Subject: a walking toy robot of our own

We mould small technical plastic parts for appliance makers, and our presses stand idle for part of the year. We want to fill them with a product of our own: a battery walking toy robot for children of 3 to 8. We plan 100,000 a year.

Switched on, it should walk forward by itself at 40 mm/s or more on a table top, then lift its arms, stand still and spin its upper body through at least one full turn, and walk on, with light and sound. Children will hold its limbs and twist it while it runs. It must survive that and fall back into step. The wrists should turn by hand, and each fist should hold an accessory of up to 15 g. Part of its armour should look like polished metal.

Standing in its box it may be 350 mm high and 200 mm wide, and it may weigh 600 g with its cells. It runs on AA cells (IEC LR6, up to 14.5 mm across and 50.5 mm long), and one set should last 4 hours of play. A child must not get at the cells without a tool, and opening the toy for new cells must leave no loose small part.

It has to pass ASTM F963 for ages 3 to 8. For us that means a pull of 67 N and a twist of 0.45 N m on whatever a child can grip.

The factory cost should be 9 US dollars without cells. Our toolroom builds moulds with two side slides at most. Assembly is by hand at flat benches, with simple nests. Metal parts and electrical parts we buy in.

# The design

**What the child and the box ask**

The hard loads come from hands: 67 N of pull and 0.45 N m of twist, both far above anything the drive makes. So each joint needs a positive catch against the pull, and each driven joint a place where it gives way. The robot stands 310 mm high and 172 mm wide over the shoulder armour. The mass estimate is 500 g with cells.

**Walking without falling over**

1. *The feet stay on the floor.* Lifting them in turn looks livelier. But the legs stand 24.5 mm from the middle and each foot reaches 18.6 mm inward, so with one foot up the body's middle hangs 5.9 mm outside the other. That would need a shifting ballast. Instead each foot rolls on two tyres of 14 mm, and hooked pawls keep them from running back. The leg that swings back pushes the body on.

2. *A crank swings the legs.* Two opposed pins with 2 mm throw run in slots 16 mm above the hip, which gives 7.2 degrees each way. With 110 mm from hip to ankle, a crank turn carries the robot 4 × 110 × 2/16 = 55 mm.

3. *The soles stay level.* A levelling bar in each leg, 12 mm ahead of the hip rod, makes a parallelogram with the leg shell. A rigid ankle would tilt the sole by those 7 degrees.

**One motor for walking, spinning and lifting**

4. *One 130-size motor does everything.* Separate motors for legs, waist and arms would be simpler to time, but the cost aim rules out two more motors with their switching and leads. The motor sits in the chest with cells and board, and the speaker above them, so no wire crosses a waist that turns endlessly. Only a shaft goes down to the legs.

5. *Spur gears, 196 to 1.* Three stages of 36/10 and one of 42/10 give 3.6³ × 4.2 = 196. A worm would save stages, but wastes more of the cells' energy. At 7,500 rpm the main shaft turns at 38 rpm. A crown gear of 18 teeth drives 12 on the crank, which turns at 57 rpm: 57 × 55/60 = 52 mm/s.

6. *The push is enough.* The motor's 0.46 mN m × 196 × 0.66 gives 0.06 N m at the main shaft. At the crank pin that is 0.06/1.5/0.002 = 20 N, and at the ankle 20 × 16/110 = 2.9 N before the crown gear's losses, for a toy that weighs 4.9 N and rolls: with friction of 0.3 its 2 mm axles drag 4.9 × 0.3 × 2/14 = 0.2 N.

7. *A timing wheel shares out the work.* It turns once for four turns of the main shaft. For about two of them its drum locks the waist and the legs walk. Then a sector of 15 teeth rolls the torso round a pinion held in the pelvis. Both pairs are 8 to 32, so the torso turns as fast as the shaft turns in it; the shaft stands still over the pelvis, and the legs stop by themselves. The body spins twice.

8. *A cam on the timing wheel's shaft lifts the arms* by 60 degrees, through a lever on a 4 mm steel shaft that joins both.

**Giving way to a child's hand**

9. *Blocked legs:* a face clutch on the main shaft. Its spring presses with about 14 N on 45-degree teeth at a mean radius of 4.15 mm; with friction of 0.3 it slips at 14 × 4.15 × 1.3/0.7 = 108 N mm, above the 60 that the motor gives in normal running.

10. *A twisted waist:* a sprung click wheel in the pelvis, estimated to give way at 0.25 N m, so no more than that reaches the gears from a twist of 0.45 N m. It clicks in steps of 7.5 degrees.

11. *Arms held down:* a torsion spring with 0.068 N m of preload. Two arms of about 28 g at 40 mm and two accessories of 15 g with their centres 90 mm from the shoulder need 0.048 N m, so it yields only to a hand.

12. *Pulls:* the pelvis carries a flange of 25.6 mm inside the torso's hole of 22.2 mm. That is some 128 mm², or 0.5 MPa at 67 N. Round the flange the floor of the torso's back is thickened to 2.6 mm. Head and arms have flanges that the torso halves trap.

**Cells, sound and light**

13. *Three AA cells, 4.5 V.* At 2.3 W they give 0.51 A, or 2.0 Ah in 4 hours. Two cells would need 3.1 Ah, still further beyond what an AA cell gives. Four would widen the bay from 44.6 to 59.3 mm and push switch and door screw into the chest's rounded sides.

14. *The door* hooks in with two lugs and closes with one screw, whose waisted shank keeps it captive in the tab.

15. *The board* carries a guard against reversed cells and a resettable fuse, and cuts a motor that draws over 0.8 A for a second, until the next switch-on. The speaker of 27 mm and one LED are in the head; another LED lights the chest. Motor, head and chest lamp have keyed plugs and slack in their leads, clear of the gears.

**Materials and making at 100,000 a year**

- Shells: injection-moulded ABS, walls mostly 1.8 mm, parted so that nearly all features lie along the draw. ABS takes cement, screws and a bright coat. Torso, pelvis, forearms and shin guards are vacuum metallised outside; battery bay and inside stay bare, because the coat conducts.
- Gears, levers, cam and hip frame: moulded acetal, which runs on steel pins with grease and needs no bushes.
- Visor and chest lens: clear PS. Shield grip: PC. Shoulder hoses: PA6, which bends. Tyres: TPE.
- Six shafts and rods: cold-headed steel C10C. Turning them would waste metal and time at 600,000 a year. Flats and squares clock what must be timed.
- Contacts: stamped nickel-plated brass. Springs: wound wire.
- Shared mouldings save tools: three equal compound gears, four equal rollers, and cranks, arm collars, levelling bars and shin guards that serve both places.
- Bought: motor, switch, speaker, LEDs, connectors, O-rings, dowel pins and 2.2 mm thread-forming screws.

**Assembly at the bench**

1. Fit the contacts into the torso's back from behind, then lay it in a nest, open side up. Fit switch and board.
2. Build the arms on their shaft and lay them in.
3. Press the rods into the hip frame, fit the crank shaft with its gear and cranks, hang the finished legs on it, and close the pelvis.
4. Build and close the gear unit, set it on the pelvis so that its slot drops over the crown gear's blade, and lay both into the back. Plug in the motor.
5. Add head and hoses, plug in head and chest lamp, close the chest, and drive three screws from behind.
6. Add shield, cells and door.

For service, the same three screws open the chest; one of them lies in the battery bay, so door and cells come out first.

**Check against the brief**

- Height 350, width 200 mm: met, 310 and 172.
- Mass 600 g: met on the estimate of 500 g.
- 40 mm/s: to be tested. A ratchet of 18 teeth can lose 14π/18 = 2.4 mm of each 27.5 mm push, which leaves about 48 mm/s.
- One full turn of the body: met, two.
- Accessory of 15 g: the arms lift it, 0.048 against 0.068 N m; the hold of peg and wrist is to be tested.
- Wrists turned by hand, polished armour, light and sound: met, but the shield goes right round only with the arm raised.
- Held or twisted while it runs: missed at the waist, otherwise to be tested. Clutch, click wheel and spring give way, but a waist that has clicked round stays askew until the child turns it back. The click wheel must bring it home by itself once the child lets go; how has to be worked out, and whether it then still holds has to be tested. Held legs must not trip the board's cut-out, or the walk ends: the motor's draw at the slipping clutch has to be measured and kept under 0.8 A.
- Four hours: missed on paper. 2.0 Ah at half an ampere is beyond an alkaline cell's limit of about 1.5 Ah, which lasts 1.5/0.51 = 2.9 hours. A motor that does the same work for less must bring the toy's draw down to 1.5/4 = 0.37 A.
- Cells up to 14.5 × 50.5 mm: met. They stand 14.7 mm apart, and the 53.6 mm between the contacts leaves 3.1 mm for the spring.
- Cells behind a tool, no loose part: met.
- 67 N and 0.45 N m: missed at legs and arms on paper, to be tested on all that a child can grip. 67 N along a foot, with the crank at dead centre where the clutch can't slip, puts 67 × 110/16 = 461 N on its 4 mm acetal pin, or about 110 MPa in bending against 65. The leg lever must yield before that, and the pelvis must stop the leg before the levelling bar's hub meets the end of its slot; neither is designed yet. 67 N across a fist, 64 mm from the shoulder, presses the arm's stop lug with 67 × 64/8 = 536 N on 3.7 mm² of ABS, or about 145 MPa against 45: lug and stop need over three times that area. A pull across the head, which levers on one edge of the waist's flange, is still to be calculated.
- Two slides: met; feet and inner arm halves use both.
- Hand assembly at flat benches: met by the order above, with a nest for the torso's back.
- 9 dollars: not costed. One motor, shared mouldings and headed shafts serve it. Parts, labour and the press hours for 100,000 a year must be added up before release.

Weak spots: the heel tyres turn only 18.5 mm behind the ankle, so the robot is estimated to tip backward at 7 degrees; ballast would cost mass and run time. It has to be tried walking and spinning with both accessories; if it falls, the heel rollers must move back. The look and the timed train also take 56 different mouldings, which is a heavy tooling bill.

Open points, none of them in the model yet:

- Leg lever, arm stops and click wheel: no release before all are proven.
- Motor: one set of cells has to last 4 hours before release; its size must stay the same, and the board's limit of 0.8 A must be matched to it.

design.py (build123d, millimetres) builds the pieces and their assembly, and ends with product, the parts list, where each made piece names the folder of its shop programs. Its other words: bodies: what moves as one, the first standing still; joins: how the copies of a body hold; joints: a tree, each at 0 in the pose drawn; after: joints that move first; holds_by: the pair that keeps a setting, or hand, or load; stops: copies that meet at the end of a range; loops: pins that close a linkage; couples: gears, screws, belts and cables; followers: pushed along until they touch; rolls: how it runs on the floor; cables: drawn only; order: each copy with the way it comes from, and how far; show: about six seconds of the product at work; set: formed after fitting; along: threaded on before the wire is fixed; pushed: stays until it is moved on; yearly: how many are made in a year; spec: the ratings, loads, sizes and flows of such a product; turn: leaves its place by turning; drives: what moves each axis; tools: tool points with their payload. Part 1 of 4:

FILE: design.py
"""Battery walking toy robot. x to its right, y ahead, z up.

One motor in the chest turns an upright main shaft. For two turns of it the torso is locked and the legs walk;
for the next two a sector gear rolls the torso round the pelvis at the shaft's own speed, so that the legs stand
and the body spins twice. A cam on the same timing wheel lifts both arms, and keeps them up while it spins.
The wrists turn by hand. A clutch, a click wheel in the waist and a spring in the shoulders give way when it is forced.
"""
import math
from bisect import bisect
from functools import cache
from itertools import accumulate

from build123d import *


def polar(r, angle, at=(0, 0)):
    return at[0] + r * math.cos(math.radians(angle)), at[1] + r * math.sin(math.radians(angle))


def slope(angle):
    return math.tan(math.radians(angle))


# ---------------------------------------------------------------- skeleton
NECK_Z, SHOULDER_Z, WAIST_Z, HIP_Z, ANKLE_Z = 242, 227, 182, 155, 45
ARM_X, LEG_X = 59, 24.5
HANDS = (1, -1)  # right, left
LEG_LENGTH = HIP_Z - ANKLE_Z
WAIST_POSE = -7.5
ARM_POSE = -14  # both arms at rest; ahead of plumb is plus
FOREARM_TWIST = {1: 22, -1: 55}  # the right (1) and the left (-1) wrist

# ---------------------------------------------------------------- mouldings
WALL, THIN, RIB = 1.8, 1.4, 1.2
DRAFT, RIB_DRAFT = 1.2, 0.6
SEAM, PLAY, RUN = 0.01, 0.1, 0.2  # each half's stand-off from its parting; a locating and a running fit
SPANS = 14
SCAR = 0.5  # a gate's scar stands so far proud at most
SCREW_D, SCREW_CLEAR, PILOT_D = 2.2, 2.4, 1.75  # ST2.2 thread-forming pan head
WELL_D, WELL_TUBE, WELL_FLOOR, BOSS_D = 4.6, 7, 2.2, 4.4
DOOR_SCREW_L, SCREW_WAIST_D, SCREW_WAIST_L = 13, 1.55, 8  # the door's captive screw: its thread leaves the torso before it meets the tab
SPIGOT_D, SPIGOT_H = 3.6, 0.8
PEG_D, PEG_L, PEG_GLUE = 3, 2.9, 0.06  # cemented pegs and their play

# ---------------------------------------------------------------- head, from the base of the neck
# Here and below, an outline is a list of corners (u, v) or (u, v, radius); a body is rows of (height, half width, back, front, fullness).
HELMET_R, HELMET_RIM, DOME_Z, NECK_R, NECK_H = 23.5, 17, 42.5, 15, 12
CREST_W, CREST_H, BAND_H = 11, 2.1, 1.3
BAND = [(0, 38.4), (11, 41), (24.3, 41.6), (24.3, 51.7), (15.5, 51.7), (13.5, 48.5), (0, 48.5)]
BADGE = [(2, 46), (5, 51), (4.5, 60)]
HEAD_SCREWS = [(0, 21), (0, 44.3)]
NECK_KEY, NECK_FLANGE = (10, 8), (12.5, 10.5)  # half sizes of the tenon that the torso traps
EAR_X, EAR_T, EAR_PAD_D, EAR_Z = 24.4, 4.6, 19, 34
EAR = [(-7.5, 54.5), (2.5, 54.5), (9.5, 44), (9.5, 25), (5, 19), (1, 19), (-7.5, 27)]
EAR_FIN = [(3, 50), (10.5, 58), (15.5, 58.5), (19, 56.5), (8, 42.5)]
EAR_PANEL = [(-3.5, 51.5), (0.5, 51.5), (4.8, 44.5), (-0.5, 38), (-3.5, 38)]
EAR_DOME, EAR_DOME_D, EAR_DOME_H = (2, 31.5), 12, 3
EAR_PEGS = (EAR_Z - 4.5, EAR_Z + 4.5)
VISOR = [(0, 30.5), (13, 32.5), (15, 38), (0, 35.8)]
VISOR_LAMP_Y, VISOR_LAMP_Z = 16, 33.2
JAW = [(8.5, 14.4, -5, 24.5, 2.7), (16, 16.4, -5, 25.3, 2.6), (22, 17.8, -5, 25.5, 2.3), (29.5, 16, -5, 25.5, 2.1)]
MOUTH_X, MOUTH_Z = (-7.5, -4.5, 4.5, 7.5), (14, 24)  # sound slots
SPEAKER_D, SPEAKER_T, SPEAKER_Z = 27, 2.4, 26

# ---------------------------------------------------------------- torso, from the waist seam
TORSO_H, SHOULDER = NECK_Z - WAIST_Z, SHOULDER_Z - WAIST_Z
CHEST = [(19.5, 38.3, -25.5, 30, 5.5), (25, 40.6, -26.5, 31, 5.5), (32, 42.6, -27, 31.5, 5), (44, 44.2, -27, 31.5, 4.6), (TORSO_H, 44.2, -26.5, 28.5, 4.5)]
CHEST_EDGE = (2, 1.2)  # the radius of its lower edge, outside and inside
BELLY = [(0, 30, -22, 29, 5), (5, 31.5, -22.5, 29, 5), (12, 33.3, -23, 29, 5), (27, 35.5, -23.5, 28.5, 5)]
PACK_X, PACK_Y, PACK_Z = 29, -31, (0.7, 59.4)
STUB_D, STUB_X = 24, 47
TORSO_SCREWS = [(-33.8, 26.3), (33.8, 26.3)]
BAY_SCREW = (14, 51)
HOSE_BLOCKS = [[(-30, 58), (-16.5, 58), (-19.5, 68), (-26.5, 68)], [(15.5, 58), (25, 58), (22.5, 69.7), (16.5, 69.7)]]
HOSE_BLOCK_Y, MOTOR_HOOD_Y = 8, 17  # the left block runs forward over the motor's shaft
HOSE_STEPS = [(-35, -27), (22, 30)]
HOSE_D, HOSE_RIB_D, HOSE_PITCH, HOSE_COLLAR_D, HOSE_COLLAR_H = 3.6, 4.4, 1.6, 5.6, 1.3
LEFT_HOSE, RIGHT_HOSE = (-39, -23, 68), (35.5, 23, 67)  # x where it leaves the shoulder; x and height where it enters its block
HOSE_RISE, HOSE_LEAN, HOSE_BEND = 3, (22, 26), 5.5  # the left one's straight foot, and the radius and angle of its lean; the right one's radius
ANCHOR_D, ANCHOR_L, ANCHOR_DEEP = 2.2, 7.2, 3.1  # the cross bar at each end of a hose, which the torso traps
HOSE_ENDS = [("z", (LEFT_HOSE[0], 0), TORSO_H), ("z", (LEFT_HOSE[1], 0), LEFT_HOSE[2]), ("z", (RIGHT_HOSE[0], 0), TORSO_H), ("x", (0, RIGHT_HOSE[2]), RIGHT_HOSE[1])]
DOOR_X, DOOR_W, DOOR_Z, DOOR_T = -1.3, 46.4, (2, 58), 1.6
DOOR_MID, TANK_X = sum(DOOR_Z) / 2, 16.5
CELL_D, CELL_L, CELL_PITCH = 14.3, 50.3, 14.7  # IEC LR6 (AA), 14.5 x 50.5 at most
BAY_W, BAY_Z, BAY_FLOOR = 44.6, (2.8, 57.2), -14.6
CELL_X, CELL_Y = [DOOR_X + k * CELL_PITCH for k in (-1, 0, 1)], BAY_FLOOR - 7.3
DOOR_LUGS, LUG_W = (13, 47), 6
LATCH_Z, LATCH_X, DOOR_SCREW, TAB_T = (22.5, 37), 27.4, (30.5, 30), 2
SWITCH, SWITCH_THROW, SWITCH_PAD = (-32.4, 43), 3, (-37, -28, 30.5, 55)
SWITCH_Y, SWITCH_EARS = -23, 7.5
SWITCH_WINDOW = (SWITCH[0] - 2.2, SWITCH[0] + 2.2, SWITCH[1] - 3.8, SWITCH[1] + 3.8)
SWITCH_SCREWS = (SWITCH[1] - SWITCH_EARS, SWITCH[1] + SWITCH_EARS)
WINDOW_Z, WINDOW_D = 39, 22  # the lit chest window
WINDOW_Y, LENS_LAMP_Y = 32, -1.5  # the seat of the chest lens, and its lamp's flange
COLLAR_D, COLLAR_FLANGE, COLLAR_H = 22, 25.6, 3.7  # waist bearing
COLLAR_GROOVE = WALL + 2 * RUN  # it takes the torso's floor, the rise of its draft, and running play
LAND_X, LAND_T = 23, 2.6  # the back's floor is thicker round that bearing, against a pull on the head
CLICK_R, CLICK_DEEP, CLICK_PITCH, CLICK_ARM = 9.4, 0.5, 7.5, (7.3, 8.8)  # the waist's click wheel gives way at 0.25 N m
CLICK_SPOKE, CLICK_END = (-76, -56), 7  # where each of its four arms is rooted, and where it ends, from its nose

# ---------------------------------------------------------------- pelvis, from the hip axis
PELVIS_TOP = WAIST_Z - HIP_Z - 1
PELVIS = [(-18.5, 10.5, -25, 23, 3), (-15, 17, -30, 28, 3.2), (-8, 27.5, -33.5, 31, 3.4), (-2, 35, -34.5, 32, 3.4), (2, 37.7, -34.3, 32, 3.3), (9, 37.2, -32.3, 31, 3.3), (19, 33.8, -30, 29.5, 3.6), (PELVIS_TOP, 30.8, -28.3, 28, 3.9)]
PELVIS_SCREWS, PELVIS_EAR = [(-39.8, 12.7), (39.8, 12.7)], (10.5, 9.5)
SEAT_PANEL = [(0, -5.5, 11), (15, 8.4, 12), (24.5, 8.4, 1), (24.5, 20.6, 1)]
BELT_PLATE = [(17.5, 19), (15.5, 24.3)]
CROTCH_PLATE = [(10.3, -11.5), (8, -6)]
BELT_BOLTS, CROTCH_BOLTS = (8, 22.3), (5.8, -8.8)  # pitch and height
HIP_RIBS, HIP_PLATE_Y, HIP_PLATE_Z = (8, 11, 14), 18, (6.5, 18.5)
LEG_GAP_X, LEG_GAP_Y, LEG_GAP_Z = 6.5, -23.5, (2.5, 3.9)  # the openings for the legs

# ---------------------------------------------------------------- legs, from the hip axis
THIGH = [(-51.5, 15.4, -15, 23, 3.2), (-40, 16.2, -17.5, 25, 3.2), (-24, 16.7, -19.7, 26, 3.2), (-12, 16.9, -19, 24.5, 3), (-6, 16.2, -17.5, 22, 2.8), (-1, 13.6, -15.3, 20.2, 2.7), (3.5, 10.2, -13, 19, 2.6), (8, 8.5, -10.5, 18.5, 2.6)]
SHIN = [(-116, 17.6, -13.5, 25, 3.6), (-107, 18, -14.2, 25, 3.6), (-94, 17.5, -16.8, 24.5, 3.5), (-83, 16.6, -19.2, 24, 3.4), (-71, 15.5, -19.7, 23, 3.2), (-66, 14.9, -17.8, 22.5, 3.2), (-61.5, 14.3, -14.5, 22, 3.2)]
KNEE, KNEE_RIBS, KNEE_RIB_T = (12.4, -12, 19.5, 3), (-53.6, -56.4, -59.2), 2.6
CALF_FIN = [(-11, -48), (-23.5, -45.5, 1.5), (-25, -47.5, 1), (-21, -60), (-20, -65.5, 1), (-11, -65.5)]
CALF_BEAD, CALF_BEAD_TILT = (-21.3, -67.3), 26
THIGH_GROOVES = (-22, -38.6)
THIGH_PATCH, CALF_PATCH, PATCH_W = (-34.2, -18), (-89.8, -73.5), 4.3
LEG_SCREWS = [(-5, -27.5), (-5, -81)]
TONGUE_W, TONGUE_NOTCH = 14.6, -103.2
GUARD_Y = 8  # the plane of the shin guard's back edges
GUARD = [(-119, 21.2, -1, 30, 5), (-105, 21.2, -1, 27.5, 5), (-87, 21.2, -1, 25.5, 4.5), (-70, 20.8, -1, 27, 4), (-54, 19.5, -1, 33.5, 3.6), (-39, 17.3, -1, 39.5, 3.3), (-23, 14.5, -1, 40.5, 3.2)]
GUARD_EDGE = [(0.1, -125), (0.1, -74, 45), (11, -55), (22, -42, 18), (22, -26, 6), (17, -18)]
GUARD_RISE = 6  # its lower edge climbs toward the front, clear of the instep when the leg is back
GUARD_POSTS, GUARD_POST = (-96, -72, -42), (7, 6, 4)  # three hollow posts: outside, spigot and bore
THIGH_STUDS, THIGH_STUD_D = [(2.5, -38.3), (2.5, -43)], 3
ORNAMENT_PEGS = [(2.5, -11), (2.5, -33)]

# ---------------------------------------------------------------- feet, from the floor under the ankle
SOLE_Z, SOLE_TOP, FOOT_TOP, TONGUE_TOP = 2.8, 7, 33, 51.2
FOOT_PLAN = [(0.96, 0.4), (1, 0.66), (0.92, 0.86), (0.72, 0.97), (0.45, 1), (0.18, 0.95), (0.03, 0.8), (0, 0.55), (0, 0.3), (0.02, 0.13), (0.16, 0.03), (0.44, 0), (0.72, 0.025), (0.89, 0.13)]
FOOT = [(SOLE_TOP, -18.6, 25.6, -28.7, 61.5), (15, -18.3, 24, -28.2, 59), (22, -17.7, 20, -27.2, 52), (28, -16, 14.8, -25.5, 42), (FOOT_TOP, -11, 9.6, -21.5, 31)]
FOOT_PANEL = [(SOLE_TOP, 25, 30.8), (13, 23.9, 29.5), (20, 21, 25.8), (27, 15.5, 19), (32.4, 9.5, 11)]  # height; how far out it stands at its back and its front end
PANEL_Y, INSTEP_PLATE = (-15.5, 25), [(-13, 22), (21.5, 22), (20.5, 41, 8), (9, 49, 8), (-13, 47, 6)]
FOOT_BOLTS, FOOT_BOLT_D = [(19.5, 2, 29.3), (5, 43, 30)], 6.4
ANKLE_BLOCK, ANKLE_BLOCK_Z = (-16.5, 13, 0, 23), (24, 35)
TONGUE = [(-24, 16), (-23.7, 27), (-11.5, TONGUE_TOP, 2), (18, TONGUE_TOP, 3), (30, 27), (30.3, 16)]
SOLE_SCREWS = [(-10, 0), (17, 16), (-10, 36)]
ROLLER_Y, ROLLER_D, TYRE_X = (-18.5, 42), 14, (2, 9)

# ---------------------------------------------------------------- arms, from the shoulder axis
UPPER_ARM = [(-37.5, 11.8, -13.5, 10, 2.2), (-31, 13.7, -15.5, 12, 2.2), (-23, 14.4, -16.2, 13, 2.2), (-15, 13.2, -14.6, 12.5, 2.3), (-8, 11.4, -12, 12, 3), (0, 11.3, -12, 12, 3.6), (12, 11.3, -12, 12, 3.6)]
CUFF, FOREARM_DROP = (12.5, -37.5), 36  # the cuff's centre, and how far the forearm points below level
ELBOW = [(-26.5, 10.6, -7, 15, 2.3), (-11, 11.2, -11, 14.3, 2.3), (0.8, 11, -11.6, 11.6, 2.1)]
ARM_SCREWS = [(0, -13), (0, -24)]
ARM_NECK_D, ARM_FLANGE_D, ARM_FLANGE_T, ARM_LUG = 8, 13, 1.6, (2.2, 9.2)  # the hub that the torso traps; half width and reach of its stop lug
STEM_D, STEM_BORE, STEM_FLANGE, CUFF_WALL = 11.2, 6, 13.4, (1.6, 4.4)  # the elbow's stem, and the wall of the cuff that turns on it
RING_D, RING_CORD, RING_GROOVE = 9, 1.5, 2  # O-ring 9 x 1.5, squeezed 18%: it holds the wrist as it is set
FOREARM = [(0, 14.6, -14.6, 14.6, 2.1), (4.5, 14.4, -14.4, 14.4, 2.1), (11, 11.8, -12, 12, 2.1), (17, 8.8, -9.2, 9.2, 2.3), (21, 9.8, -10.8, 10.8, 3), (29.5, 11.6, -13.5, 13.5, 4.3), (37, 9.8, -11.5, 11.5, 4)]
FIST_SCREW, GRIP_Z, GRIP_TILT = (1, 21), 28, 15
GRIP_D, GRIP_TAPER = 5, 2  # a self-holding taper, in the middle of the fist; the peg seats deeper or less as the sizes vary
ARMOUR_Z, ARMOUR_R, ARMOUR_Y, ARMOUR_IN = -10, (27, 29), 20.3, -11.5  # centre of its fan, radii outward and up, half depth, inner edge
ARMOUR_FLUTES = (-4, 9, 21, 33, 45, 57)
ARMOUR_BOSS_D = 13
ARMOUR_POST, ARMOUR_POST_WALL, ARMOUR_POST_X = (-5.5, 5.5, -3.2, 5.2), 1.3, (5.5, 11.45)  # its hollow spigot, from the tip to the shoulder
SHIELD = [(0, -24, 25), (12.5, -20.5, 5), (21.3, 9, 6), (21.5, 31, 10), (12.4, 67, 2), (0, 66, 20)]  # half its outline, from the middle of the fist
SHIELD_Z, SHIELD_DEEP, SHIELD_SWIVEL, SHIELD_CLIPS = 13.5, 6, 4, (15, 36)
GRIP_BLOCK, GRIP_TONGUE = (14.4, 22), (3.7, 18.4, 3.6)  # the amber grip's height over the fist; its tongue's half width, underside and thickness

# ---------------------------------------------------------------- electrics, from the waist seam
BOARD_W, BOARD_H, BOARD_T, BOARD_MID, BOARD_Y = 34, 22, 1.2, (-7, 45), -7.7
BOARD_HOLES = [(13.8, 7.8), (-13.8, -7.8)]  # as seen from the parts' side
BOARD_SCREWS = [(BOARD_MID[0] - u, BOARD_MID[1] + v) for u, v in BOARD_HOLES]
BOARD_PADS, SOCKETS, SOCKET_V = [(15, 2), (15, -1)], {"Motor": ("PH", 2, 0.5), "Head": ("ZH", 4, -7.25), "Lamp": ("ZH", 2, -14.3)}, 7  # the supply's pads; each socket's series, ways and place
JST = {"PH": dict(pitch=2, ends=3.9, y=(-2.8, 1.7), high=6, mated=8), "ZH": dict(pitch=1.5, ends=3, y=(-2.2, 1.3), high=4.5, mated=5.6)}  # top entry, keyed
CONTACT_T, CONTACT_H, TAG_W, TAG_SLOT = 0.38, 11, 3.2, 1
END_CONTACT, BRIDGE_CONTACT, TAG_HOLE, TAG_HOLE_D = (11, 6), (CELL_PITCH + 11, 4), (0, 4.4), 0.9  # plate's width and tag's length
TAG_STRAIGHT, TAG_RADIUS, TAG_BEND = 1, 0.4, 70
CONTACT_Z = (BAY_Z[0] + CONTACT_T, BAY_Z[1] - CONTACT_T)  # the plates' faces
CONTACT_TAGS = [(CELL_X[0], 1), (CELL_X[2], 0), (CELL_X[0] + CELL_PITCH / 2, 0), (CELL_X[1] + CELL_PITCH / 2, 1)]  # plus, minus, two bridges; at the top (1) or the bottom
CELL_SPRING = dict(wire=0.45, outer=5.4, active_coils=3, free_length=7.5, fitted_length=round(CONTACT_Z[1] - CONTACT_Z[0] - CELL_L, 2))
WIRE_D, WIRE_FORK = 0.9, (4.5, 19, 53.6)  # 28 AWG, stranded

# ---------------------------------------------------------------- gear case and train, from the waist seam
SHAFT_D, PIN_D, BEARING = 3, 2, 0.15  # and the play of a running bore
GRIP, LIGHT_GRIP = 0.08, 0.03  # a bore is so much under its shaft's knurl: in acetal, and in ABS
FLAT = 0.5  # the depth of the flats that clock cranks, timing wheel and cam; the hubs stop on their ends
MAIN_SHAFT_D, TIMING_SHAFT_D, TIMING_SPIGOT_D = (4, 3.2, 2.8, 2.5), 4, 2.8  # the main shaft's steps: for wheel, pinion, journal and dog
FINE, PINION, WHEEL, MAIN_WHEEL, FINE_SHIFT = 0.5, 10, 36, 42, 0.3  # module and teeth: 196 to 1 at the main shaft
COARSE, POST_TEETH, TIMING_TEETH, SECTOR_TEETH, COARSE_SHIFT = 0.8, 8, 32, 15, 0.4  # four turns a cycle, two of them spinning
BACKLASH, POST_TIP, POST_PHASE = 0.12, 4.1, 21  # at this phase the sector's first tooth enters with the centres 0.1 close or 0.3 wide
SHOE_R, RELIEF_R, RELIEF = 6, 9.6, (-96, 91)  # the waist's lock: its shoe, and where the timing wheel's drum lets it pass
TIMING_WAY, TIMING_POSE = 40, 342
TIMING_APART, GEARS_APART = COARSE * (POST_TEETH + TIMING_TEETH) / 2, FINE * (PINION + WHEEL) / 2
DRUM_R = COARSE * (TIMING_TEETH / 2 - 1.25 - COARSE_SHIFT)
FIRST_PIN_WAY, SECOND_PIN_WAY, MOTOR_WAY = 170, 63, 133
TIMING_AT, FIRST_PIN = polar(TIMING_APART, TIMING_WAY), polar(FINE * (PINION + MAIN_WHEEL) / 2, FIRST_PIN_WAY)
SECOND_PIN, MOTOR_AT = polar(GEARS_APART, SECOND_PIN_WAY, FIRST_PIN), polar(GEARS_APART, MOTOR_WAY, FIRST_PIN)
CASE_Z, CASE_FLOOR, CASE_TOP, LID_TOP, CASE_WALL = 4, 5.3, 28.5, 30.2, 1.25
CASE_ROUNDS = [((0, 0), 12.7), (TIMING_AT, 15.2), (SECOND_PIN, 11.2), (MOTOR_AT, 6), (FIRST_PIN, 11.3)]
LID_SCREWS, LID_PAD = [(15.5, -7), (-16, -9.8), (0, 25.8)], 2.2
EAR_GAP = 1  # half the thickness of the gear case's ears, which the torso screws clamp
LOCK_Z, SECTOR_Z, DRIVE_Z, DRIVE_TOP, LEVEL_GAP = 5.8, 8.9, 12.6, 15.9, 0.6  # the timing wheel's three levels, and how far the waist pinion's stand under them
THRUST_D, THRUST_PLAY, TIMING_HUB_D, TIMING_HUB_Z = 4.6, 0.15, 7, 13.6  # the waist pinion meets case and drive pinion before those gaps can close
CLUTCH_Z, CLUTCH_D, CLUTCH_TEETH, MAIN_WHEEL_Z = 17.6, 11, 6, (17.9, 20.2)
WHEEL_ROOM = (FINE * (MAIN_WHEEL + 2) + 0.6, MAIN_WHEEL_Z[0] - 1)  # diameter and floor of the main wheel's room beside the first pin's post
CLUTCH_SPRING = dict(wire=0.7, outer=6, active_coils=5, free_length=13.3, fitted_length=round(CASE_TOP - MAIN_WHEEL_Z[1], 2))  # slips at 0.11 N m
GEAR_L, GEAR_FACE, GEAR_Z = 5.1, 2, (23.1, 20.5, 17.9)  # the compound gears, from the motor on
GEAR_WEB, GEAR_GATE_R = 0.7, 4.5  # their webs are sunk, and gated at this radius, under a groove of the lid
GEAR_PIN_L, GEAR_PIN_Z, JOURNAL_D = 18, 12.5, 12.4
PIN_ROOM = 0.7  # a seat is so much longer than its ISO 2338 pin, which may be 0.5 long or short
MOTOR_D, MOTOR_FLATS, MOTOR_L, MOTOR_SHAFT, MOTOR_SHAFT_L = 20.1, 15.1, 25, 9.4, 38  # FA-130
MOTOR_BOSS_D, MOTOR_BOSS_L, MOTOR_CAP_L = 6.15, 1.7, 2.3  # FA-130: the bearing bosses ahead and behind
HUB_D, PINION_FACE, PINION_GRIP = 6, 2.5, 0.06
DOG_D, DOG_Z, DOG_L, BLADE = 9, -3.4, 9, (6.4, 2, 2.5)  # the dog's slot takes the crown gear's blade: its length, thickness and height
DOG_FLAT = 0.6  # a flat on its rim keeps the gate's scar off the waist pinion's bore
CAM_Z, CAM_R, CAM_LOW, CAM_LIFT = 30.5, (11, 13), 33.7, 9
CAM_RISE, CAM_FALL = (-65, -143), (-38, 32)  # the ramps, each from its foot to its top, from the middle of the sector
LEVER_R, LEVER_POSE, NOSE_D, NOSE_L, ARM_STOP = 10, -56, 6, 6, 90  # the cam lifts the arms 60, and a hand to the stop
ARM_SHAFT_D, ARM_SHAFT_L, ARM_SQUARE, ARM_SEAT, TIMING_SHAFT_Z = 4, 110, 3, 7, (2.5, 36.5)  # the arm shaft's ends are square
ARM_HUB_X = STUB_X - WALL - RUN - ARM_FLANGE_T  # the inner end of each arm's hub
ARM_LEVER_X, LEVER_W, LEVER_FACE, LEVER_TAIL = 27.5, 9, 2.4, 7
COLLAR_T, SLEEVE_D, SLEEVE_L = 2.9, 6.2, 6.5  # two collars fill the right square, from its shoulder to the arm
LUG_RELIEF = 0.8  # a collar's lug stands back from its hub, and passes the arms' stop
COLLAR_X = (ARM_LEVER_X - RUN, ARM_LEVER_X - RUN + 2 * SLEEVE_L)  # their faces
ARM_SPRING = dict(wire=1, radius=4, turns=7.75, pitch=1.15, leg=7, preload=75)  # left-handed; it gives way at 0.07 N m

# ---------------------------------------------------------------- walking gear, from the hip axis
CROWN_MODULE, CROWN_TEETH, CRANK_TEETH, CRANK_SHIFT = 0.8, 18, 12, 0.3  # 131 to 1 at the crank
CROWN_TOOTH, CROWN_DEPTH, CROWN_BACK = [(7.1, 0.27, 0.89), (8.6, 0.12, 1.35)], (-0.55, 1.3), 3.05  # radius, half tip and half root at each end of a tooth; tip, root and back from the pitch plane
CRANK_Z, CRANK_THROW, CRANK_SHAFT_L, CRANK_HUB_X = 16, 2, 40, 12.5
CRANK_GEAR_X, CRANK_GEAR_FACE, CRANK_WEB_D, CRANK_PIN_D, CRANK_HUB_D, CRANK_RIB_X = 6, 3.2, 9, 4, 6.2, (18.9, 20.5)
CROWN_Z = CRANK_Z + CROWN_MODULE * CRANK_TEETH / 2
HIP_SWING = math.degrees(math.asin(CRANK_THROW / CRANK_Z))
HIP_ROD_D, HIP_ROD_L, BAR_ROD_L, BAR_Y, LEVER_T, LEVER_HALF = 5, 64, 56, 12, 2.6, 6.5
ROD_COLLAR, ROD_COLLAR_X = 0.45, (7, 8.5)  # each rod is pressed into the frame up to a collar
BAR_HUB_D, BAR_HUB_X, BAR_W, BAR_T = 5.6, 3.7, 4.6, 2.5  # the levelling bar, and the outer end of its upper hub
FRAME_TONGUE, FRAME_Y, FRAME_T, FRAME_X = (-5, 11), 28, 3, 9
FLANGE_T, FLANGE_X, FLANGE_Y = 2.4, 5.4, 24.5  # the hip frame's, against a pull or a twist on one leg
HUB_X, ANKLE_PIN_L = LEG_X - FRAME_X - RUN, 28
AXLE_L, AXLE_X, ROLLER_W = 20, sum(TYRE_X) / 2, 14
RATCHET_R, RATCHET_TEETH, RATCHET_W, RATCHET_POSE, PAWL_Y = (4, 4.8), 18, 3.3, 70, 9
PAWL_CREST, PAWL_LIFT = (-8.3, 6.6), 10  # its highest corner from its pin, and its swing up to the stop
DRUM_D, TYRE_BORE = 10.1, 9.8
ROLLER_X = (AXLE_X - ROLLER_W / 2, AXLE_X + ROLLER_W / 2)

# ---------------------------------------------------------------- features
CUT, KEEP = Mode.SUBTRACT, Mode.INTERSECT
UP, ACROSS = (0, 0, 1), (1, 0, 0)
UPRIGHT_Y = Plane((0, 0, 0), x_dir=(0, 0, 1), z_dir=(0, 1, 0))  # rows rise; the halves are front and back
UPRIGHT_X = Plane((0, 0, 0), x_dir=(0, 0, 1), z_dir=(-1, 0, 0))  # rows rise; the halves are left and right


def spot(axis, u, v, w):
    """The point w along an axis, at u, v on the other two in the order x, y, z."""
    return Vector(*{"x": (w, u, v), "y": (u, w, v), "z": (u, v, w)}[axis])


def sides(half):
    """The outline whose right half is given."""
    return [*half, *((-u, *rest) for u, *rest in half[::-1] if u)]


def rect(u0, u1, v0, v1):
    return [(u0, v0), (u1, v0), (u1, v1), (u0, v1)]


def ngon(count, flats, at=(0, 0), turn=0):
    return [polar(flats / 2 / math.cos(math.pi / count), turn + 360 * k / count, at) for k in range(count)]


def contour(corners, place, r=0, inset=0):
    """A closed wire through corners (u, v) or (u, v, radius), set in by inset; place(u, v) puts it in space."""
    points = [Vector(c[0], c[1]) for c in corners]
    hand = math.copysign(1, sum(a.cross(b).Z for a, b in zip(points, points[1:] + points[:1])))
    runs = []
    for k, corner in enumerate(corners):
        come, go = (points[k] - points[k - 1]).normalized(), (points[(k + 1) % len(points)] - points[k]).normalized()
        bend = math.atan2(come.cross(go).Z, come.dot(go))
        left = Vector(-(come + go).Y, (come + go).X).normalized()
        point = points[k] + left * (hand * inset / math.cos(bend / 2))
        radius = corner[2] if len(corner) > 2 else r
        if radius:
            radius = max(radius - inset * math.copysign(1, bend * hand), 0.1)
            back = radius * math.tan(abs(bend) / 2)
            runs.append([point - come * back, point + left * math.copysign(radius / math.cos(bend / 2) - radius, bend), point + go * back])
        else:
            runs.append([point])
    runs, edges = [[place(p.X, p.Y) for p in run] for run in runs], []
    for run, after in zip(runs, runs[1:] + runs[:1]):
        edges += [Edge.make_three_point_arc(*run)] if len(run) > 1 else []
        edges += [Edge.make_line(run[-1], after[0])] if (run[-1] - after[0]).length > 1e-5 else []
    return Wire(edges)


def prism(axis, corners, a, b, draft=0, r=0, inset=0):
    """An outline extruded along an axis from a to b, narrowing by draft."""
    def sketch(level, more=0):
        return Face(contour(corners, lambda u, v: spot(axis, u, v, level), r, inset + more))

    with BuildPart() as feature:
        if draft:
            loft([sketch(a), sketch(b, abs(b - a) * slope(draft))], ruled=True)
        else:
            extrude(sketch(a), amount=abs(b - a), dir=spot(axis, 0, 0, b - a).normalized())
    return feature.solid()


def rod(axis, d, at, a, b, draft=0):
    """A round pin or hole along an axis from a to b, d across at a, narrowing by draft."""
    plane, length = Plane(spot(axis, *at, a), x_dir=spot(axis, 0.6, 0.8, 0), z_dir=spot(axis, 0, 0, b - a)), abs(b - a)
    return Solid.make_cone(d / 2, d / 2 - length * slope(draft), length, plane) if draft else Solid.make_cylinder(d / 2, length, plane)


def turned(axis, profile, at=(0, 0), r=0):
    """A profile of (radius, height) or (radius, height, corner radius) revolved about an axis."""
    sketch = Face(contour(profile, lambda radius, w: spot(axis, at[0] + 0.6 * radius, at[1] + 0.8 * radius, w), r))
    with BuildPart() as feature:
        revolve(sketch, Axis(spot(axis, *at, 0), spot(axis, 0, 0, 1)))
    return feature.solid()


def dome(axis, at, d, a, b):
    """A spherical cap, d across at a, with its crown at b."""
    place, turn = lambda r, w: spot(axis, at[0] + r, at[1], w), math.atan2(b - a, d / 2)
    rim, crown, middle = place(d / 2, a), place(0, b), place(d / 4 + (b - a) / 2 * math.tan(turn / 2), (a + b) / 2 + d / 4 * math.tan(turn / 2))
    wire = Wire([Edge.make_line(place(0, a), rim), Edge.make_three_point_arc(rim, middle, crown), Edge.make_line(crown, place(0, a))])
    return Solid.revolve(Face(wire), 360, Axis(crown, spot(axis, 0, 0, 1)))


def block(x0, x1, y0, y1, z0, z1):
    return prism("z", rect(x0, x1, y0, y1), z0, z1)


def beyond(axis, side, at=SEAM):
    """All that lies on one side of a parting plane, from at on."""
    return prism(axis, rect(-300, 300, -300, 300), side * at, side * 300)


def union(*solids):
    return solids[0].fuse(*solids[1:]) if len(solids) > 1 else solids[0]


def height(shape, axis, at, side):
    """Where a line along an axis leaves a shape on that side."""
    way = spot(axis, 0, 0, 1)
    return side * max(side * p.dot(way) for p, _ in shape.find_intersection_points(Axis(spot(axis, *at, 0), way)))


def mirrored(shape, hand):
    """The right-hand shape as it is (1), or its left-hand twin (-1)."""
    return shape if hand > 0 else shape.mirror(Plane.YZ)


# ---------------------------------------------------------------- sculpted bodies
def half_outline(x, y0, y1, z0, z1, n, side, lean_by, tilt):
    """Half an outline across X at x: y0 to y1 wide at the parting, as high as z1 or z0. n: 2 an ellipse, 6 nearly square."""
    y, half, high = (y0 + y1) / 2, (y1 - y0) / 2, z1 if side > 0 else z0
    lean = min(lean_by * abs(high), 0.6 * half)
    turns = [k * math.pi / 400 for k in range(401)]
    rise = [abs(math.sin(t)) ** (2 / n) if 0 < k < 400 else 0 for k, t in enumerate(turns)]
    fine = [Vector(x - tilt * abs(high) * r, y + (half - lean * r) * math.copysign(abs(math.cos(t)) ** (2 / n), math.cos(t)), high * r) for t, r in zip(turns, rise)]
    run = [0, *accumulate((b - a).length for a, b in zip(fine, fine[1:]))]
    spots = [(bisect(run, s := run[-1] * k / SPANS) - 1, s) for k in range(1, SPANS)]
    points = [fine[0], *(fine[i] + (fine[i + 1] - fine[i]) * ((s - run[i]) / (run[i + 1] - run[i])) for i, s in spots), fine[-1]]
    ways = [Vector(-way * tilt * abs(high), -lean, way * high).normalized() * (run[-1] / SPANS) for way in (1, -1)]
    return Wire([Edge.make_spline(points, ways, parameters=list(range(SPANS + 1)), scale=False), Edge.make_line(fine[-1], fine[0])])


def rounded(row, depth, how):
    """Rows that close an end over depth: as a "dome", or "flat" with an edge of that radius."""
    x, y0, y1, z0, z1, n = row
    y, out = (y0 + y1) / 2, []
    for f in (0.2, 0.3, 0.4, 0.5, 0.6, 0.7, 0.8, 0.87, 0.93, 0.97, 0.99, 1):
        k, edge = (f, 0) if how == "dome" else (1, abs(depth) * (1 - f))
        out.append((x + depth * (1 - math.sqrt(1 - f * f)), y + (y0 - y) * k + edge, y + (y1 - y) * k - edge, z0 * k + edge, z1 * k - edge, n))
    return out


def even(rows, count):
    """Rows at even steps, on curves that pass through the given ones and never overshoot them."""
    steps = [math.hypot(b[0] - a[0], max(abs(v - u) for u, v in zip(a[1:5], b[1:5]))) for a, b in zip(rows, rows[1:])]
    rates = [[(v - u) / h for u, v in zip(a, b)] for a, b, h in zip(rows, rows[1:], steps)]
    slopes = [rates[0], *([2 * p * q / (p + q) if p * q > 0 else 0 for p, q in zip(a, b)] for a, b in zip(rates, rates[1:])), rates[-1]]
    out = []
    for i in range(count):
        s, k = i * sum(steps) / (count - 1), 0
        while k < len(steps) - 1 and s > steps[k]:
            s, k = s - steps[k], k + 1
        t, h = s / steps[k], steps[k]
        out.append([(1 + 2 * t) * (1 - t) ** 2 * a + t * (1 - t) ** 2 * h * p + t * t * (3 - 2 * t) * b + t * t * (t - 1) * h * q for a, b, p, q in zip(rows[k], rows[k + 1], slopes[k], slopes[k + 1])])
    return out


def laid(rows, wall, start, end, count):
    """The rows set in by wall, with their ends closed; the room behind an open end runs out past it."""
    rate = lambda k, i: (rows[min(k + 1, len(rows) - 1)][i] - rows[max(k - 1, 0)][i]) / (rows[min(k + 1, len(rows) - 1)][0] - rows[max(k - 1, 0)][0])
    rows = [(r[0], *(r[i] + wall * math.hypot(1, rate(k, i)) * (1 if i % 2 else -1) for i in range(1, 5)), *r[5:]) for k, r in enumerate(rows)]
    for way, how in ((1, start), (-1, end)):
        first, rest = (rows[0], rows[1:]) if way > 0 else (rows[-1], rows[-2::-1])
        first = (first[0] + way * (wall if how else -abs(wall) / 2), *first[1:])
        rows = ((rounded(first, way * max(how[0] - wall, 1), how[1]) if how else [first]) + rest)[::way]
    return even(rows, count)


def body(rows, side, wall=0, start=None, end=None, at=Plane.XY, count=20, draft=DRAFT):
    """Half of a smooth solid along X through rows (x, y0, y1, z0, z1, n), on one side of the parting z = 0, with draft all round.
    start, end: (depth, "dome" or "flat"), or None for a square end. With wall: the room inside; a negative wall gives a raised skin."""
    rows = laid(rows, wall, start, end, count)
    near = [(rows[max(k - 1, 0)], rows[min(k + 1, count - 1)]) for k in range(count)]
    steep = [min(math.hypot(1, max(abs(b[1] - a[1]), abs(b[2] - a[2])) / (b[0] - a[0])), 4) for a, b in near]
    fan = [2 * (r[0] - rows[0][0]) / (rows[-1][0] - rows[0][0]) - 1 for r in rows]
    whole = Solid.make_loft([at * half_outline(*r, side, slope(draft) * s, slope(DRAFT) * f) for r, s, f in zip(rows, steep, fan)])
    return whole if wall > 0 else (whole & (at.location * beyond("z", side))).solid()


def bead(x, thick, y0, y1, high, n, side, at):
    """Half of a disc with a half-round rim, across X at x: the rib that it leaves standing on a body."""
    rows = [(x - thick / 2 * math.cos(t), y0 + (e := thick / 2 * (1 - math.sin(t))), y1 - e, e - high, high - e, n) for t in (math.radians(a) for a in range(15, 166, 25))]
    whole = Solid.make_loft([at * half_outline(*r, side, slope(2 * DRAFT), slope(RIB_DRAFT) * 2 * (r[0] - x) / thick) for r in rows])
    return (whole & (at.location * beyond("z", side))).solid()


def wide(rows):
    """Rows (z, half width, back, front, n) of a body that is parted into front and back."""
    return [(z, -half, half, back, front, n) for z, half, back, front, n in rows]


def deep(rows):
    """Rows (z, half width, back, front, n) of a body that is parted into left and right."""
    return [(z, back, front, -half, half, n) for z, half, back, front, n in rows]


# ---------------------------------------------------------------- screw posts
def well_tube(axis, at, side, gap=0):
    """The tube round a screw well, from the parting to the wall on that side."""
    return rod(axis, WELL_TUBE, at, side * gap if gap else -side, side * 45, -RIB_DRAFT)


def well(axis, at, side, gap=0, grow=0):
    """The room for a screw's head and the driver."""
    return rod(axis, WELL_D + 2 * grow, at, side * (gap + WELL_FLOOR - grow), side * 45, -RIB_DRAFT)


def well_holes(axis, at, side, gap=0):
    """The well, the clearance hole in its floor, and the socket for the other half's spigot."""
    return [well(axis, at, side, gap), rod(axis, SCREW_CLEAR, at, -side, side * (gap + 4)), rod(axis, SPIGOT_D + PLAY, at, -side, side * (gap + SPIGOT_H + PLAY))]


def boss(axis, at, side, gap=0):
    return rod(axis, BOSS_D, at, side * gap if gap else -side, side * 45, -RIB_DRAFT)


def spigot(axis, at, side, gap=0):
    """The chamfered end of a boss that pilots it in the other half."""
    tip, r = -side * (gap + SPIGOT_H), SPIGOT_D / 2
    return turned(axis, [(0, side * (gap + 0.5)), (r, side * (gap + 0.5)), (r, tip + side * 0.2), (r - 0.2, tip), (0, tip)], at)


def pilot(axis, at, side, depth, mouth=0):
    """The tapered hole for a thread-forming screw, from the end of its boss."""
    return rod(axis, PILOT_D + 0.05, at, mouth - side * 2, mouth + side * depth, RIB_DRAFT)


def peg(axis, at, seat, way):
    """A peg that is cemented into a hole, from its seat on."""
    r, tip = PEG_D / 2, seat + way * PEG_L
    return turned(axis, [(0, seat - way), (r, seat - way), (r, tip - way * 0.3), (r - 0.3, tip), (0, tip)], at)


def tapered(side, x0, x1, z0, z1):
    """What gives draft to the flat faces of a front or a back half."""
    return prism("y", rect(x0, x1, z0, z1), -side, side * 40, RIB_DRAFT, inset=-slope(RIB_DRAFT))


# ================================================================ head
def helmet(wall=0):
    r, neck = HELMET_R - wall, NECK_R - wall
    return turned("z", [(0, wall - 1), (neck, wall - 1), (neck, NECK_H + wall / 3), (neck + 3, HELMET_RIM - 1.4 + wall), (r, HELMET_RIM + wall), (r, DOME_Z + r, r), (0, DOME_Z + r)])


def head_form(side, wall=0):
    """Helmet and neck, with the jaw in front."""
    form = helmet(wall) & beyond("y", side, -0.5 if wall else SEAM) & tapered(side, -40, 40, wall, 90)
    return union(form, body(wide(JAW), 1, wall, (3, "flat"), (2, "flat"), UPRIGHT_Y, 14)) if side > 0 else form


def neck_tenon(side, half, z0, z1, play=0):
    return prism("y", rect(-half[0], half[0], z0, z1), -side * 0.5, side * (half[1] + play), RIB_DRAFT, inset=-play)


def head_notches(side, grow=0):
    """The half holes for the ear pegs, and the way for the wires."""
    return [*(rod("x", PEG_D + PEG_GLUE + 2 * grow, (0, z), hand * 19, hand * 30) for z in EAR_PEGS for hand in HANDS),
            prism("y", rect(-NECK_KEY[0] + WALL, NECK_KEY[0] - WALL, -6, 4), -side, side * (NECK_KEY[1] - WALL + grow), RIB_DRAFT, inset=-grow)]


def head_half(side):
    with BuildPart() as head:
        add(head_form(side))
        # brow band, crest and the pads for the ears
        add(helmet(-BAND_H) & prism("y", sides(BAND), 0, side * 30, RIB_DRAFT))
        add(helmet(-CREST_H) & prism("y", rect(-CREST_W / 2 - 0.6, CREST_W / 2 + 0.6, BAND[-1][1] - 1, 75), 0, side * 30, 1.5))
        add([rod("x", EAR_PAD_D, (0, EAR_Z), hand * 20, hand * 26) & tapered(side, -EAR_X, EAR_X, 0, 90) for hand in HANDS])
        if side > 0:  # the badge on the brow
            add(prism("y", sides(BADGE), 14, 27.5, 2, 0.8) - prism("y", sides([(1, 48.5), (3, 51.5), (2.6, 57.5)]), 29, 25.8, 3))
        # the flanged tenon that the torso traps
        add([neck_tenon(side, NECK_KEY, -WALL - 1, 1), neck_tenon(side, NECK_FLANGE, -WALL - 1.9, -WALL - 0.3)])
        add(beyond("y", side), mode=KEEP)
        # hollowed round the screw posts and the speaker's cradle
        posts = [(boss if side > 0 else well_tube)("y", at, side) for at in HEAD_SCREWS]
        cradle = [prism("y", rect(hand * 10, hand * 10 + hand * RIB, SPEAKER_Z - 2.5, SPEAKER_Z + SPEAKER_T + 2.5), side * 5, side * 25, -RIB_DRAFT) for hand in HANDS]
        add(head_form(side, WALL).cut(*posts, *cradle), mode=CUT)
        add([rod("z", SPEAKER_D + PLAY, (0, 0), SPEAKER_Z, SPEAKER_Z + SPEAKER_T + PLAY), *head_notches(side)], mode=CUT)
        if side > 0:
            add([spigot("y", at, side) for at in HEAD_SCREWS])
            add([*(pilot("y", at, side, 14) for at in HEAD_SCREWS), prism("y", sides([(2.6, 50), (3.4, 52), (3, 58.4)]), 10, 24.3, 2, 0.8)], mode=CUT)
            # the visor's window and the sound slots
            add(prism("y", sides(VISOR), 12, 30, -RIB_DRAFT, 0.6), mode=CUT)
            add([prism("y", rect(x - 0.7, x + 0.7, MOUTH_Z[0], MOUTH_Z[1] - 1.5), 19.5, 30, -RIB_DRAFT, 0.5) for x in MOUTH_X], mode=CUT)
        else:
            add([hole for at in HEAD_SCREWS for hole in well_holes("y", at, side)], mode=CUT)
    return head.part


def make_head_back():
    return head_half(-1)


def make_head_front():
    return head_half(1)

def make_visor():
    """A clear lens: its flange lies inside the face, and its socket takes the lamp."""
    with BuildPart() as visor:
        add(helmet(0.3) & prism("y", sides(VISOR), 12, 30, RIB_DRAFT, 0.6, PLAY))
        add(helmet(WALL + PEG_GLUE) & prism("y", sides(VISOR), 10, 30, RIB_DRAFT, 0.6, -1.1))
        add(helmet(WALL + 1.3) - rod("y", 5.2, (0, VISOR_LAMP_Z), VISOR_LAMP_Y, 30, -RIB_DRAFT), mode=CUT)
        add(rod("y", 3 + PEG_GLUE, (0, VISOR_LAMP_Z), 0, VISOR_LAMP_Y + 5), mode=CUT)
    return visor.part


def ear_room(wall=THIN):
    return prism("x", EAR, -1, EAR_T - wall, 2, inset=wall)


def ear_plate(hand):
    """An ear plate with its swept fin, from the face that lies on the helmet."""
    with BuildPart() as ear:
        add(prism("x", EAR, 0, EAR_T, 3))
        chamfer(ear.faces().sort_by(Axis.X)[-1].edges(), 1)
        add(prism("x", EAR_FIN, 0, 3.2, 8))
        # a sunk panel, three flutes at the foot, and the dome
        add(prism("x", EAR_PANEL, EAR_T + 1, EAR_T - 0.4, 10, inset=-0.2), mode=CUT)
        add([prism("x", rect(y, y + 1, 18, 24), EAR_T + 1, EAR_T - 0.5) for y in (0, 2, 4)], mode=CUT)
        add(dome("x", EAR_DOME, EAR_DOME_D + 0.6, EAR_T - 0.9, EAR_T + EAR_DOME_H))
        # hollowed, with two pegs
        add([ear_room(), dome("x", EAR_DOME, EAR_DOME_D - 4.5, EAR_T - THIN - 0.3, EAR_T + EAR_DOME_H - WALL)], mode=CUT)
        add([rod("x", PEG_D + 0.5, (0, z), 0, top, -DRAFT) for z, top in zip(EAR_PEGS, (EAR_T + 1.1, EAR_T - 0.7))])
        add([peg("x", (0, z), 0, -1) for z in EAR_PEGS])
        if hand < 0:
            mirror(about=Plane.YZ, mode=Mode.REPLACE)
    return ear.part


def make_right_ear():
    return ear_plate(1)


def make_left_ear():
    return ear_plate(-1)


# ================================================================ torso
def torso_form(side, wall=0):
    """Chest, belly, shoulder stubs and hose blocks, with the pack on the back."""
    start = -side if wall else side * SEAM
    parts = [body(wide(CHEST), side, wall, (CHEST_EDGE[wall > 0] + wall, "flat"), (5, "flat"), UPRIGHT_Y, 28), body(wide(BELLY), side, wall, (1.5, "flat"), None, UPRIGHT_Y, 16)]
    stub = [(0, 38), (STUB_D / 2 - wall, 38), (STUB_D / 2 - wall, STUB_X - 1.3 - wall / 2), (STUB_D / 2 - 2 - 1.5 * wall, STUB_X + 0.7), (0, STUB_X + 0.7)]
    faced = tapered(side, wall - STUB_X, STUB_X - wall, 0, 90) & beyond("y", side, -0.5 if wall else SEAM)
    parts += [turned("x", [(r, hand * x) for r, x in stub], (0, SHOULDER)) & faced for hand in HANDS]
    for shape, hood in zip(HOSE_BLOCKS, (side > 0, False)):
        reach = MOTOR_HOOD_Y if hood else HOSE_BLOCK_Y
        parts += [prism("y", [(x, z - 2 * wall * (z < TORSO_H)) for x, z in shape], start, side * (reach - wall), 2 if wall or hood else 5, 0.8, wall)]
    if side < 0:
        parts += [prism("y", rect(-PACK_X - 0.5, PACK_X + 0.5, PACK_Z[0] - 0.1, PACK_Z[1] + 0.1), -15, PACK_Y + wall, DRAFT, 1.5, wall),
                  prism("y", rect(-PACK_X - 0.5, PACK_X + 0.5, PACK_Z[0] - 0.1, 12), start, -16, RIB_DRAFT, 1.5, wall - 0.25),
                  prism("y", rect(SWITCH_PAD[0], SWITCH_PAD[1] + 2 * wall, *SWITCH_PAD[2:]), -15, PACK_Y + 1.5 + wall, DRAFT, 2.5, wall * 0.7)]
    return union(*parts)


def bay(wall=0):
    """The battery bay and the recess for the door's U; with wall, the tub round them."""
    return [prism("y", rect(DOOR_X - BAY_W / 2, DOOR_X + BAY_W / 2, *BAY_Z), BAY_FLOOR + wall, PACK_Y - 2, -RIB_DRAFT, 0.5, -wall) if not wall else
            prism("y", rect(DOOR_X - BAY_W / 2 - wall, DOOR_X + BAY_W / 2 + wall, -2, TORSO_H + 2), BAY_FLOOR + wall, PACK_Y - 2, -RIB_DRAFT),
            prism("y", rect(18, LATCH_X, *LATCH_Z), PACK_Y + 6 + wall, PACK_Y - 2, -RIB_DRAFT, 0.5, -wall)]


def lug_slots(grow=0):
    left = DOOR_X - BAY_W / 2
    return [prism("y", rect(left - 3.2, left + 0.2, z - LUG_W / 2 - 0.3, z + LUG_W / 2 + 0.3), PACK_Y + DOOR_T - grow, BAY_FLOOR + 3, -RIB_DRAFT, inset=-grow) for z in DOOR_LUGS]


def torso_notches(side, grow=0):
    """Half holes in the parting: waist bearing, neck, the arms' hubs and the ends of the hoses."""
    return [rod("z", COLLAR_D + RUN + 2 * grow, (0, 0), -2, 3), neck_tenon(side, NECK_KEY, TORSO_H - 4, TORSO_H + 2, PLAY / 2 + grow),
            *(rod("x", ARM_NECK_D + RUN + 2 * grow, (0, SHOULDER), hand * 40, hand * 50) for hand in HANDS),
            *(rod(axis, HOSE_D + PLAY + 2 * grow, at, level - ANCHOR_DEEP - RUN, level + 3) for axis, at, level in HOSE_ENDS)]


def anchor_rooms():
    ends = [spot(axis, *at, level - ANCHOR_DEEP) for axis, at, level in HOSE_ENDS]
    return [rod("y", ANCHOR_D + PLAY, (end.X, end.Z), -ANCHOR_L / 2 - RUN, ANCHOR_L / 2 + RUN) for end in ends]


def arm_stops(side):
    """In each shoulder: the chest stops the hub's lug with the arms at rest, and the back with the arms right up."""
    near, far = ARM_LUG[0] + 0.03, ARM_FLANGE_D / 2 + 0.4
    y, z0, z1 = (near, far, STUB_D / 2) if side > 0 else (-far, -STUB_D / 2, -near)
    return [prism("y", rect(hand * ARM_HUB_X, hand * STUB_X, SHOULDER + z0, SHOULDER + z1), y, side * STUB_D / 2, -RIB_DRAFT) for hand in HANDS]


def torso_outside(side):
    steps = [prism("y", rect(*x, TORSO_H - 1, TORSO_H + 2.3), side * SEAM, side * 5, 4, 1) for x in HOSE_STEPS]
    collars = [rod(axis, HOSE_COLLAR_D, at, level + HOSE_COLLAR_H, level - 1.5) & beyond("y", side) for axis, at, level in HOSE_ENDS]
    return union(torso_form(side), *steps, *collars)


def contact_slots(grow=0):
    spans = ((BAY_Z[0], BAY_Z[0] + TAG_SLOT), (BAY_Z[1] - TAG_SLOT, BAY_Z[1]))
    return [prism("y", rect(x - TAG_W / 2, x + TAG_W / 2, *spans[top]), BAY_FLOOR - 0.5, BAY_FLOOR + 3, inset=-grow) for x, top in CONTACT_TAGS]


def bare_zone():
    """What is masked when the back is metallised: the bay up to the door's seat, the slots of the contacts' tags, and the tub behind them."""
    return prism("y", rect(DOOR_X - DOOR_W / 2, DOOR_X + DOOR_W / 2, *DOOR_Z), PACK_Y, BOARD_Y)


def make_torso_back():
    """Only its outside is metallised. The battery bay and the whole inside stay bare ABS, so that contacts, switch and board are insulated."""
    thread, screw_tip = (PACK_Y - TAB_T + length for length in (SCREW_WAIST_L, DOOR_SCREW_L))
    with BuildPart() as back:
        add(torso_outside(-1))
        add(rod("y", 6, DOOR_SCREW, PACK_Y, -22, -DRAFT))
        # hollowed round the battery tub, the screw wells, the arms' stops and the posts for board and switch
        inside = [*bay(THIN), *(well_tube("y", at, -1, EAR_GAP) for at in TORSO_SCREWS), well_tube("y", BAY_SCREW, -1), rod("y", 5, DOOR_SCREW, screw_tip + 2, -33, -DRAFT), *arm_stops(-1)]
        inside += [rod("y", BOSS_D, at, BOARD_Y, BAY_FLOOR, -RIB_DRAFT) for at in BOARD_SCREWS]
        inside += [prism("y", rect(-46, SWITCH[0] + 2.2, z - 2, z + 2), SWITCH_Y, PACK_Y, -DRAFT, 1.9) for z in SWITCH_SCREWS]
        inside += [prism("y", rect(x, x * 1.3, z - 2.5, z + 2.5), -9, PACK_Y, -RIB_DRAFT) for x, z in TORSO_SCREWS]
        inside += [prism("y", rect(-LAND_X, LAND_X, -1, LAND_T), 1, BAY_FLOOR + THIN / 2, -RIB_DRAFT) - rod("z", COLLAR_FLANGE + 3 * RUN, (0, 0), 0, 5)]
        add(torso_form(-1, WALL).cut(*inside), mode=CUT)
        # the bay with its dividers, and the seat of the door
        dividers = [prism("y", rect(x - 0.5, x + 0.5, 10, 44), BAY_FLOOR - 2.6, BAY_FLOOR + 1, -5) for x in (DOOR_X - CELL_PITCH / 2, DOOR_X + CELL_PITCH / 2)]
        add([union(*bay()).cut(*dividers), prism("y", rect(DOOR_X - DOOR_W / 2, DOOR_X + DOOR_W / 2, *DOOR_Z), PACK_Y + DOOR_T, PACK_Y - 1, 0, 1.5, -0.15)], mode=CUT)
        add([*lug_slots(), *contact_slots(), *torso_notches(-1), *anchor_rooms()], mode=CUT)
        # the switch's window, and the holes for the screws
        add(prism("y", rect(*SWITCH_WINDOW), -26, -33), mode=CUT)
        add([*(hole for at in TORSO_SCREWS for hole in well_holes("y", at, -1, EAR_GAP)), *well_holes("y", BAY_SCREW, -1)], mode=CUT)
        add(rod("y", SCREW_CLEAR, DOOR_SCREW, thread - 0.3, PACK_Y - 1, -RIB_DRAFT), mode=CUT)
        add([pilot("y", DOOR_SCREW, 1, screw_tip - thread + 0.8, thread), *(pilot("y", at, -1, 5.9, BOARD_Y) for at in BOARD_SCREWS), *(pilot("y", (SWITCH[0], z), -1, 5, SWITCH_Y) for z in SWITCH_SCREWS)], mode=CUT)
    return back.part


def make_torso_front():
    with BuildPart() as front:
        add(torso_outside(1))
        # louvres, the window's frame, belly plates and two studs
        raised = body(wide(CHEST), 1, -1.3, (3, "flat"), (5, "flat"), UPRIGHT_Y, 28)
        add(raised & union(*(prism("y", rect(hand * 18, hand * 33, z, z + 2.6), 18, 36, DRAFT, 0.8) for hand in HANDS for z in (38, 42.5, 47, 51.5))))
        add([prism("y", ngon(8, WINDOW_D + 7, (0, WINDOW_Z), 22.5), 28, 33.6, 12), *(prism("y", rect(-w, w, z, z + 3.4), 27.6, 30.3) for w, z in ((12, 3.5), (14, 8.5), (16, 13.5)))])
        add([turned("y", [(0, 25), (3.6, 25), (3.6, 31.2, 0.6), (2.2, 31.2), (2, 30.4), (0, 30.4)], (hand * 24, 30)) for hand in HANDS])
        # hollowed round the screw bosses, the arms' stops, a rib that holds the motor down and a fork that keeps the lamp's wires off the cam
        keeper = prism("y", rect(MOTOR_AT[0] - 8.5, MOTOR_AT[0] - 6, LID_TOP + MOTOR_L + 0.4, TORSO_H + 2), MOTOR_AT[1] - 5, 36, -RIB_DRAFT)
        x, y, z = WIRE_FORK
        fork = prism("y", rect(x - RIB / 2, x + RIB / 2, z - 2, TORSO_H), y, 36, -RIB_DRAFT) - prism("y", rect(x - 2, x + 2, z - WIRE_D / 2 - PLAY, z + WIRE_D / 2 + PLAY), y + 3, y - 1, -RIB_DRAFT)
        add(torso_form(1, WALL).cut(*(boss("y", at, 1, EAR_GAP) for at in TORSO_SCREWS), boss("y", BAY_SCREW, 1), *arm_stops(1), keeper, fork), mode=CUT)
        add(prism("y", rect(MOTOR_AT[0] - 2, MOTOR_AT[0] + 1.7, TORSO_H - 5, LID_TOP + MOTOR_SHAFT_L - MOTOR_SHAFT + 0.9), -1, MOTOR_AT[1] + 2.5, RIB_DRAFT), mode=CUT)  # room for the motor's shaft
        add([*torso_notches(1), *anchor_rooms(), rod("y", WINDOW_D + PEG_GLUE, (0, WINDOW_Z), 36, 31), rod("y", WINDOW_D + 3, (0, WINDOW_Z), 27, WINDOW_Y, DRAFT)], mode=CUT)
        add([*(spigot("y", at, 1, EAR_GAP) for at in TORSO_SCREWS), spigot("y", BAY_SCREW, 1)])
        add([pilot("y", at, 1, 14) for at in (*TORSO_SCREWS, BAY_SCREW)], mode=CUT)
    return front.part


def make_chest_lens():
    """A domed amber window, from the flange that lies inside the chest; its socket takes the lamp."""
    r = WINDOW_D / 2
    with BuildPart() as lens:
        add(turned("y", [(r + 1.2, -1.2), (r + 1.15, 0), (r, 0), (r - 0.06, 2.6), (r - 4, 4.6, 12), (0, 4.6), (0, 3.2), (1.53, 3.2), (1.53, LENS_LAMP_Y), (2.6, LENS_LAMP_Y), (2.7, 3.2), (r - 4.4, 3.2), (r - 1.4, 1.7), (r - 1.3, -1.2)]))
        add(beyond("z", -1, r + 1.2 - SCAR), mode=CUT)  # a flat for the gate's scar
    return lens.part
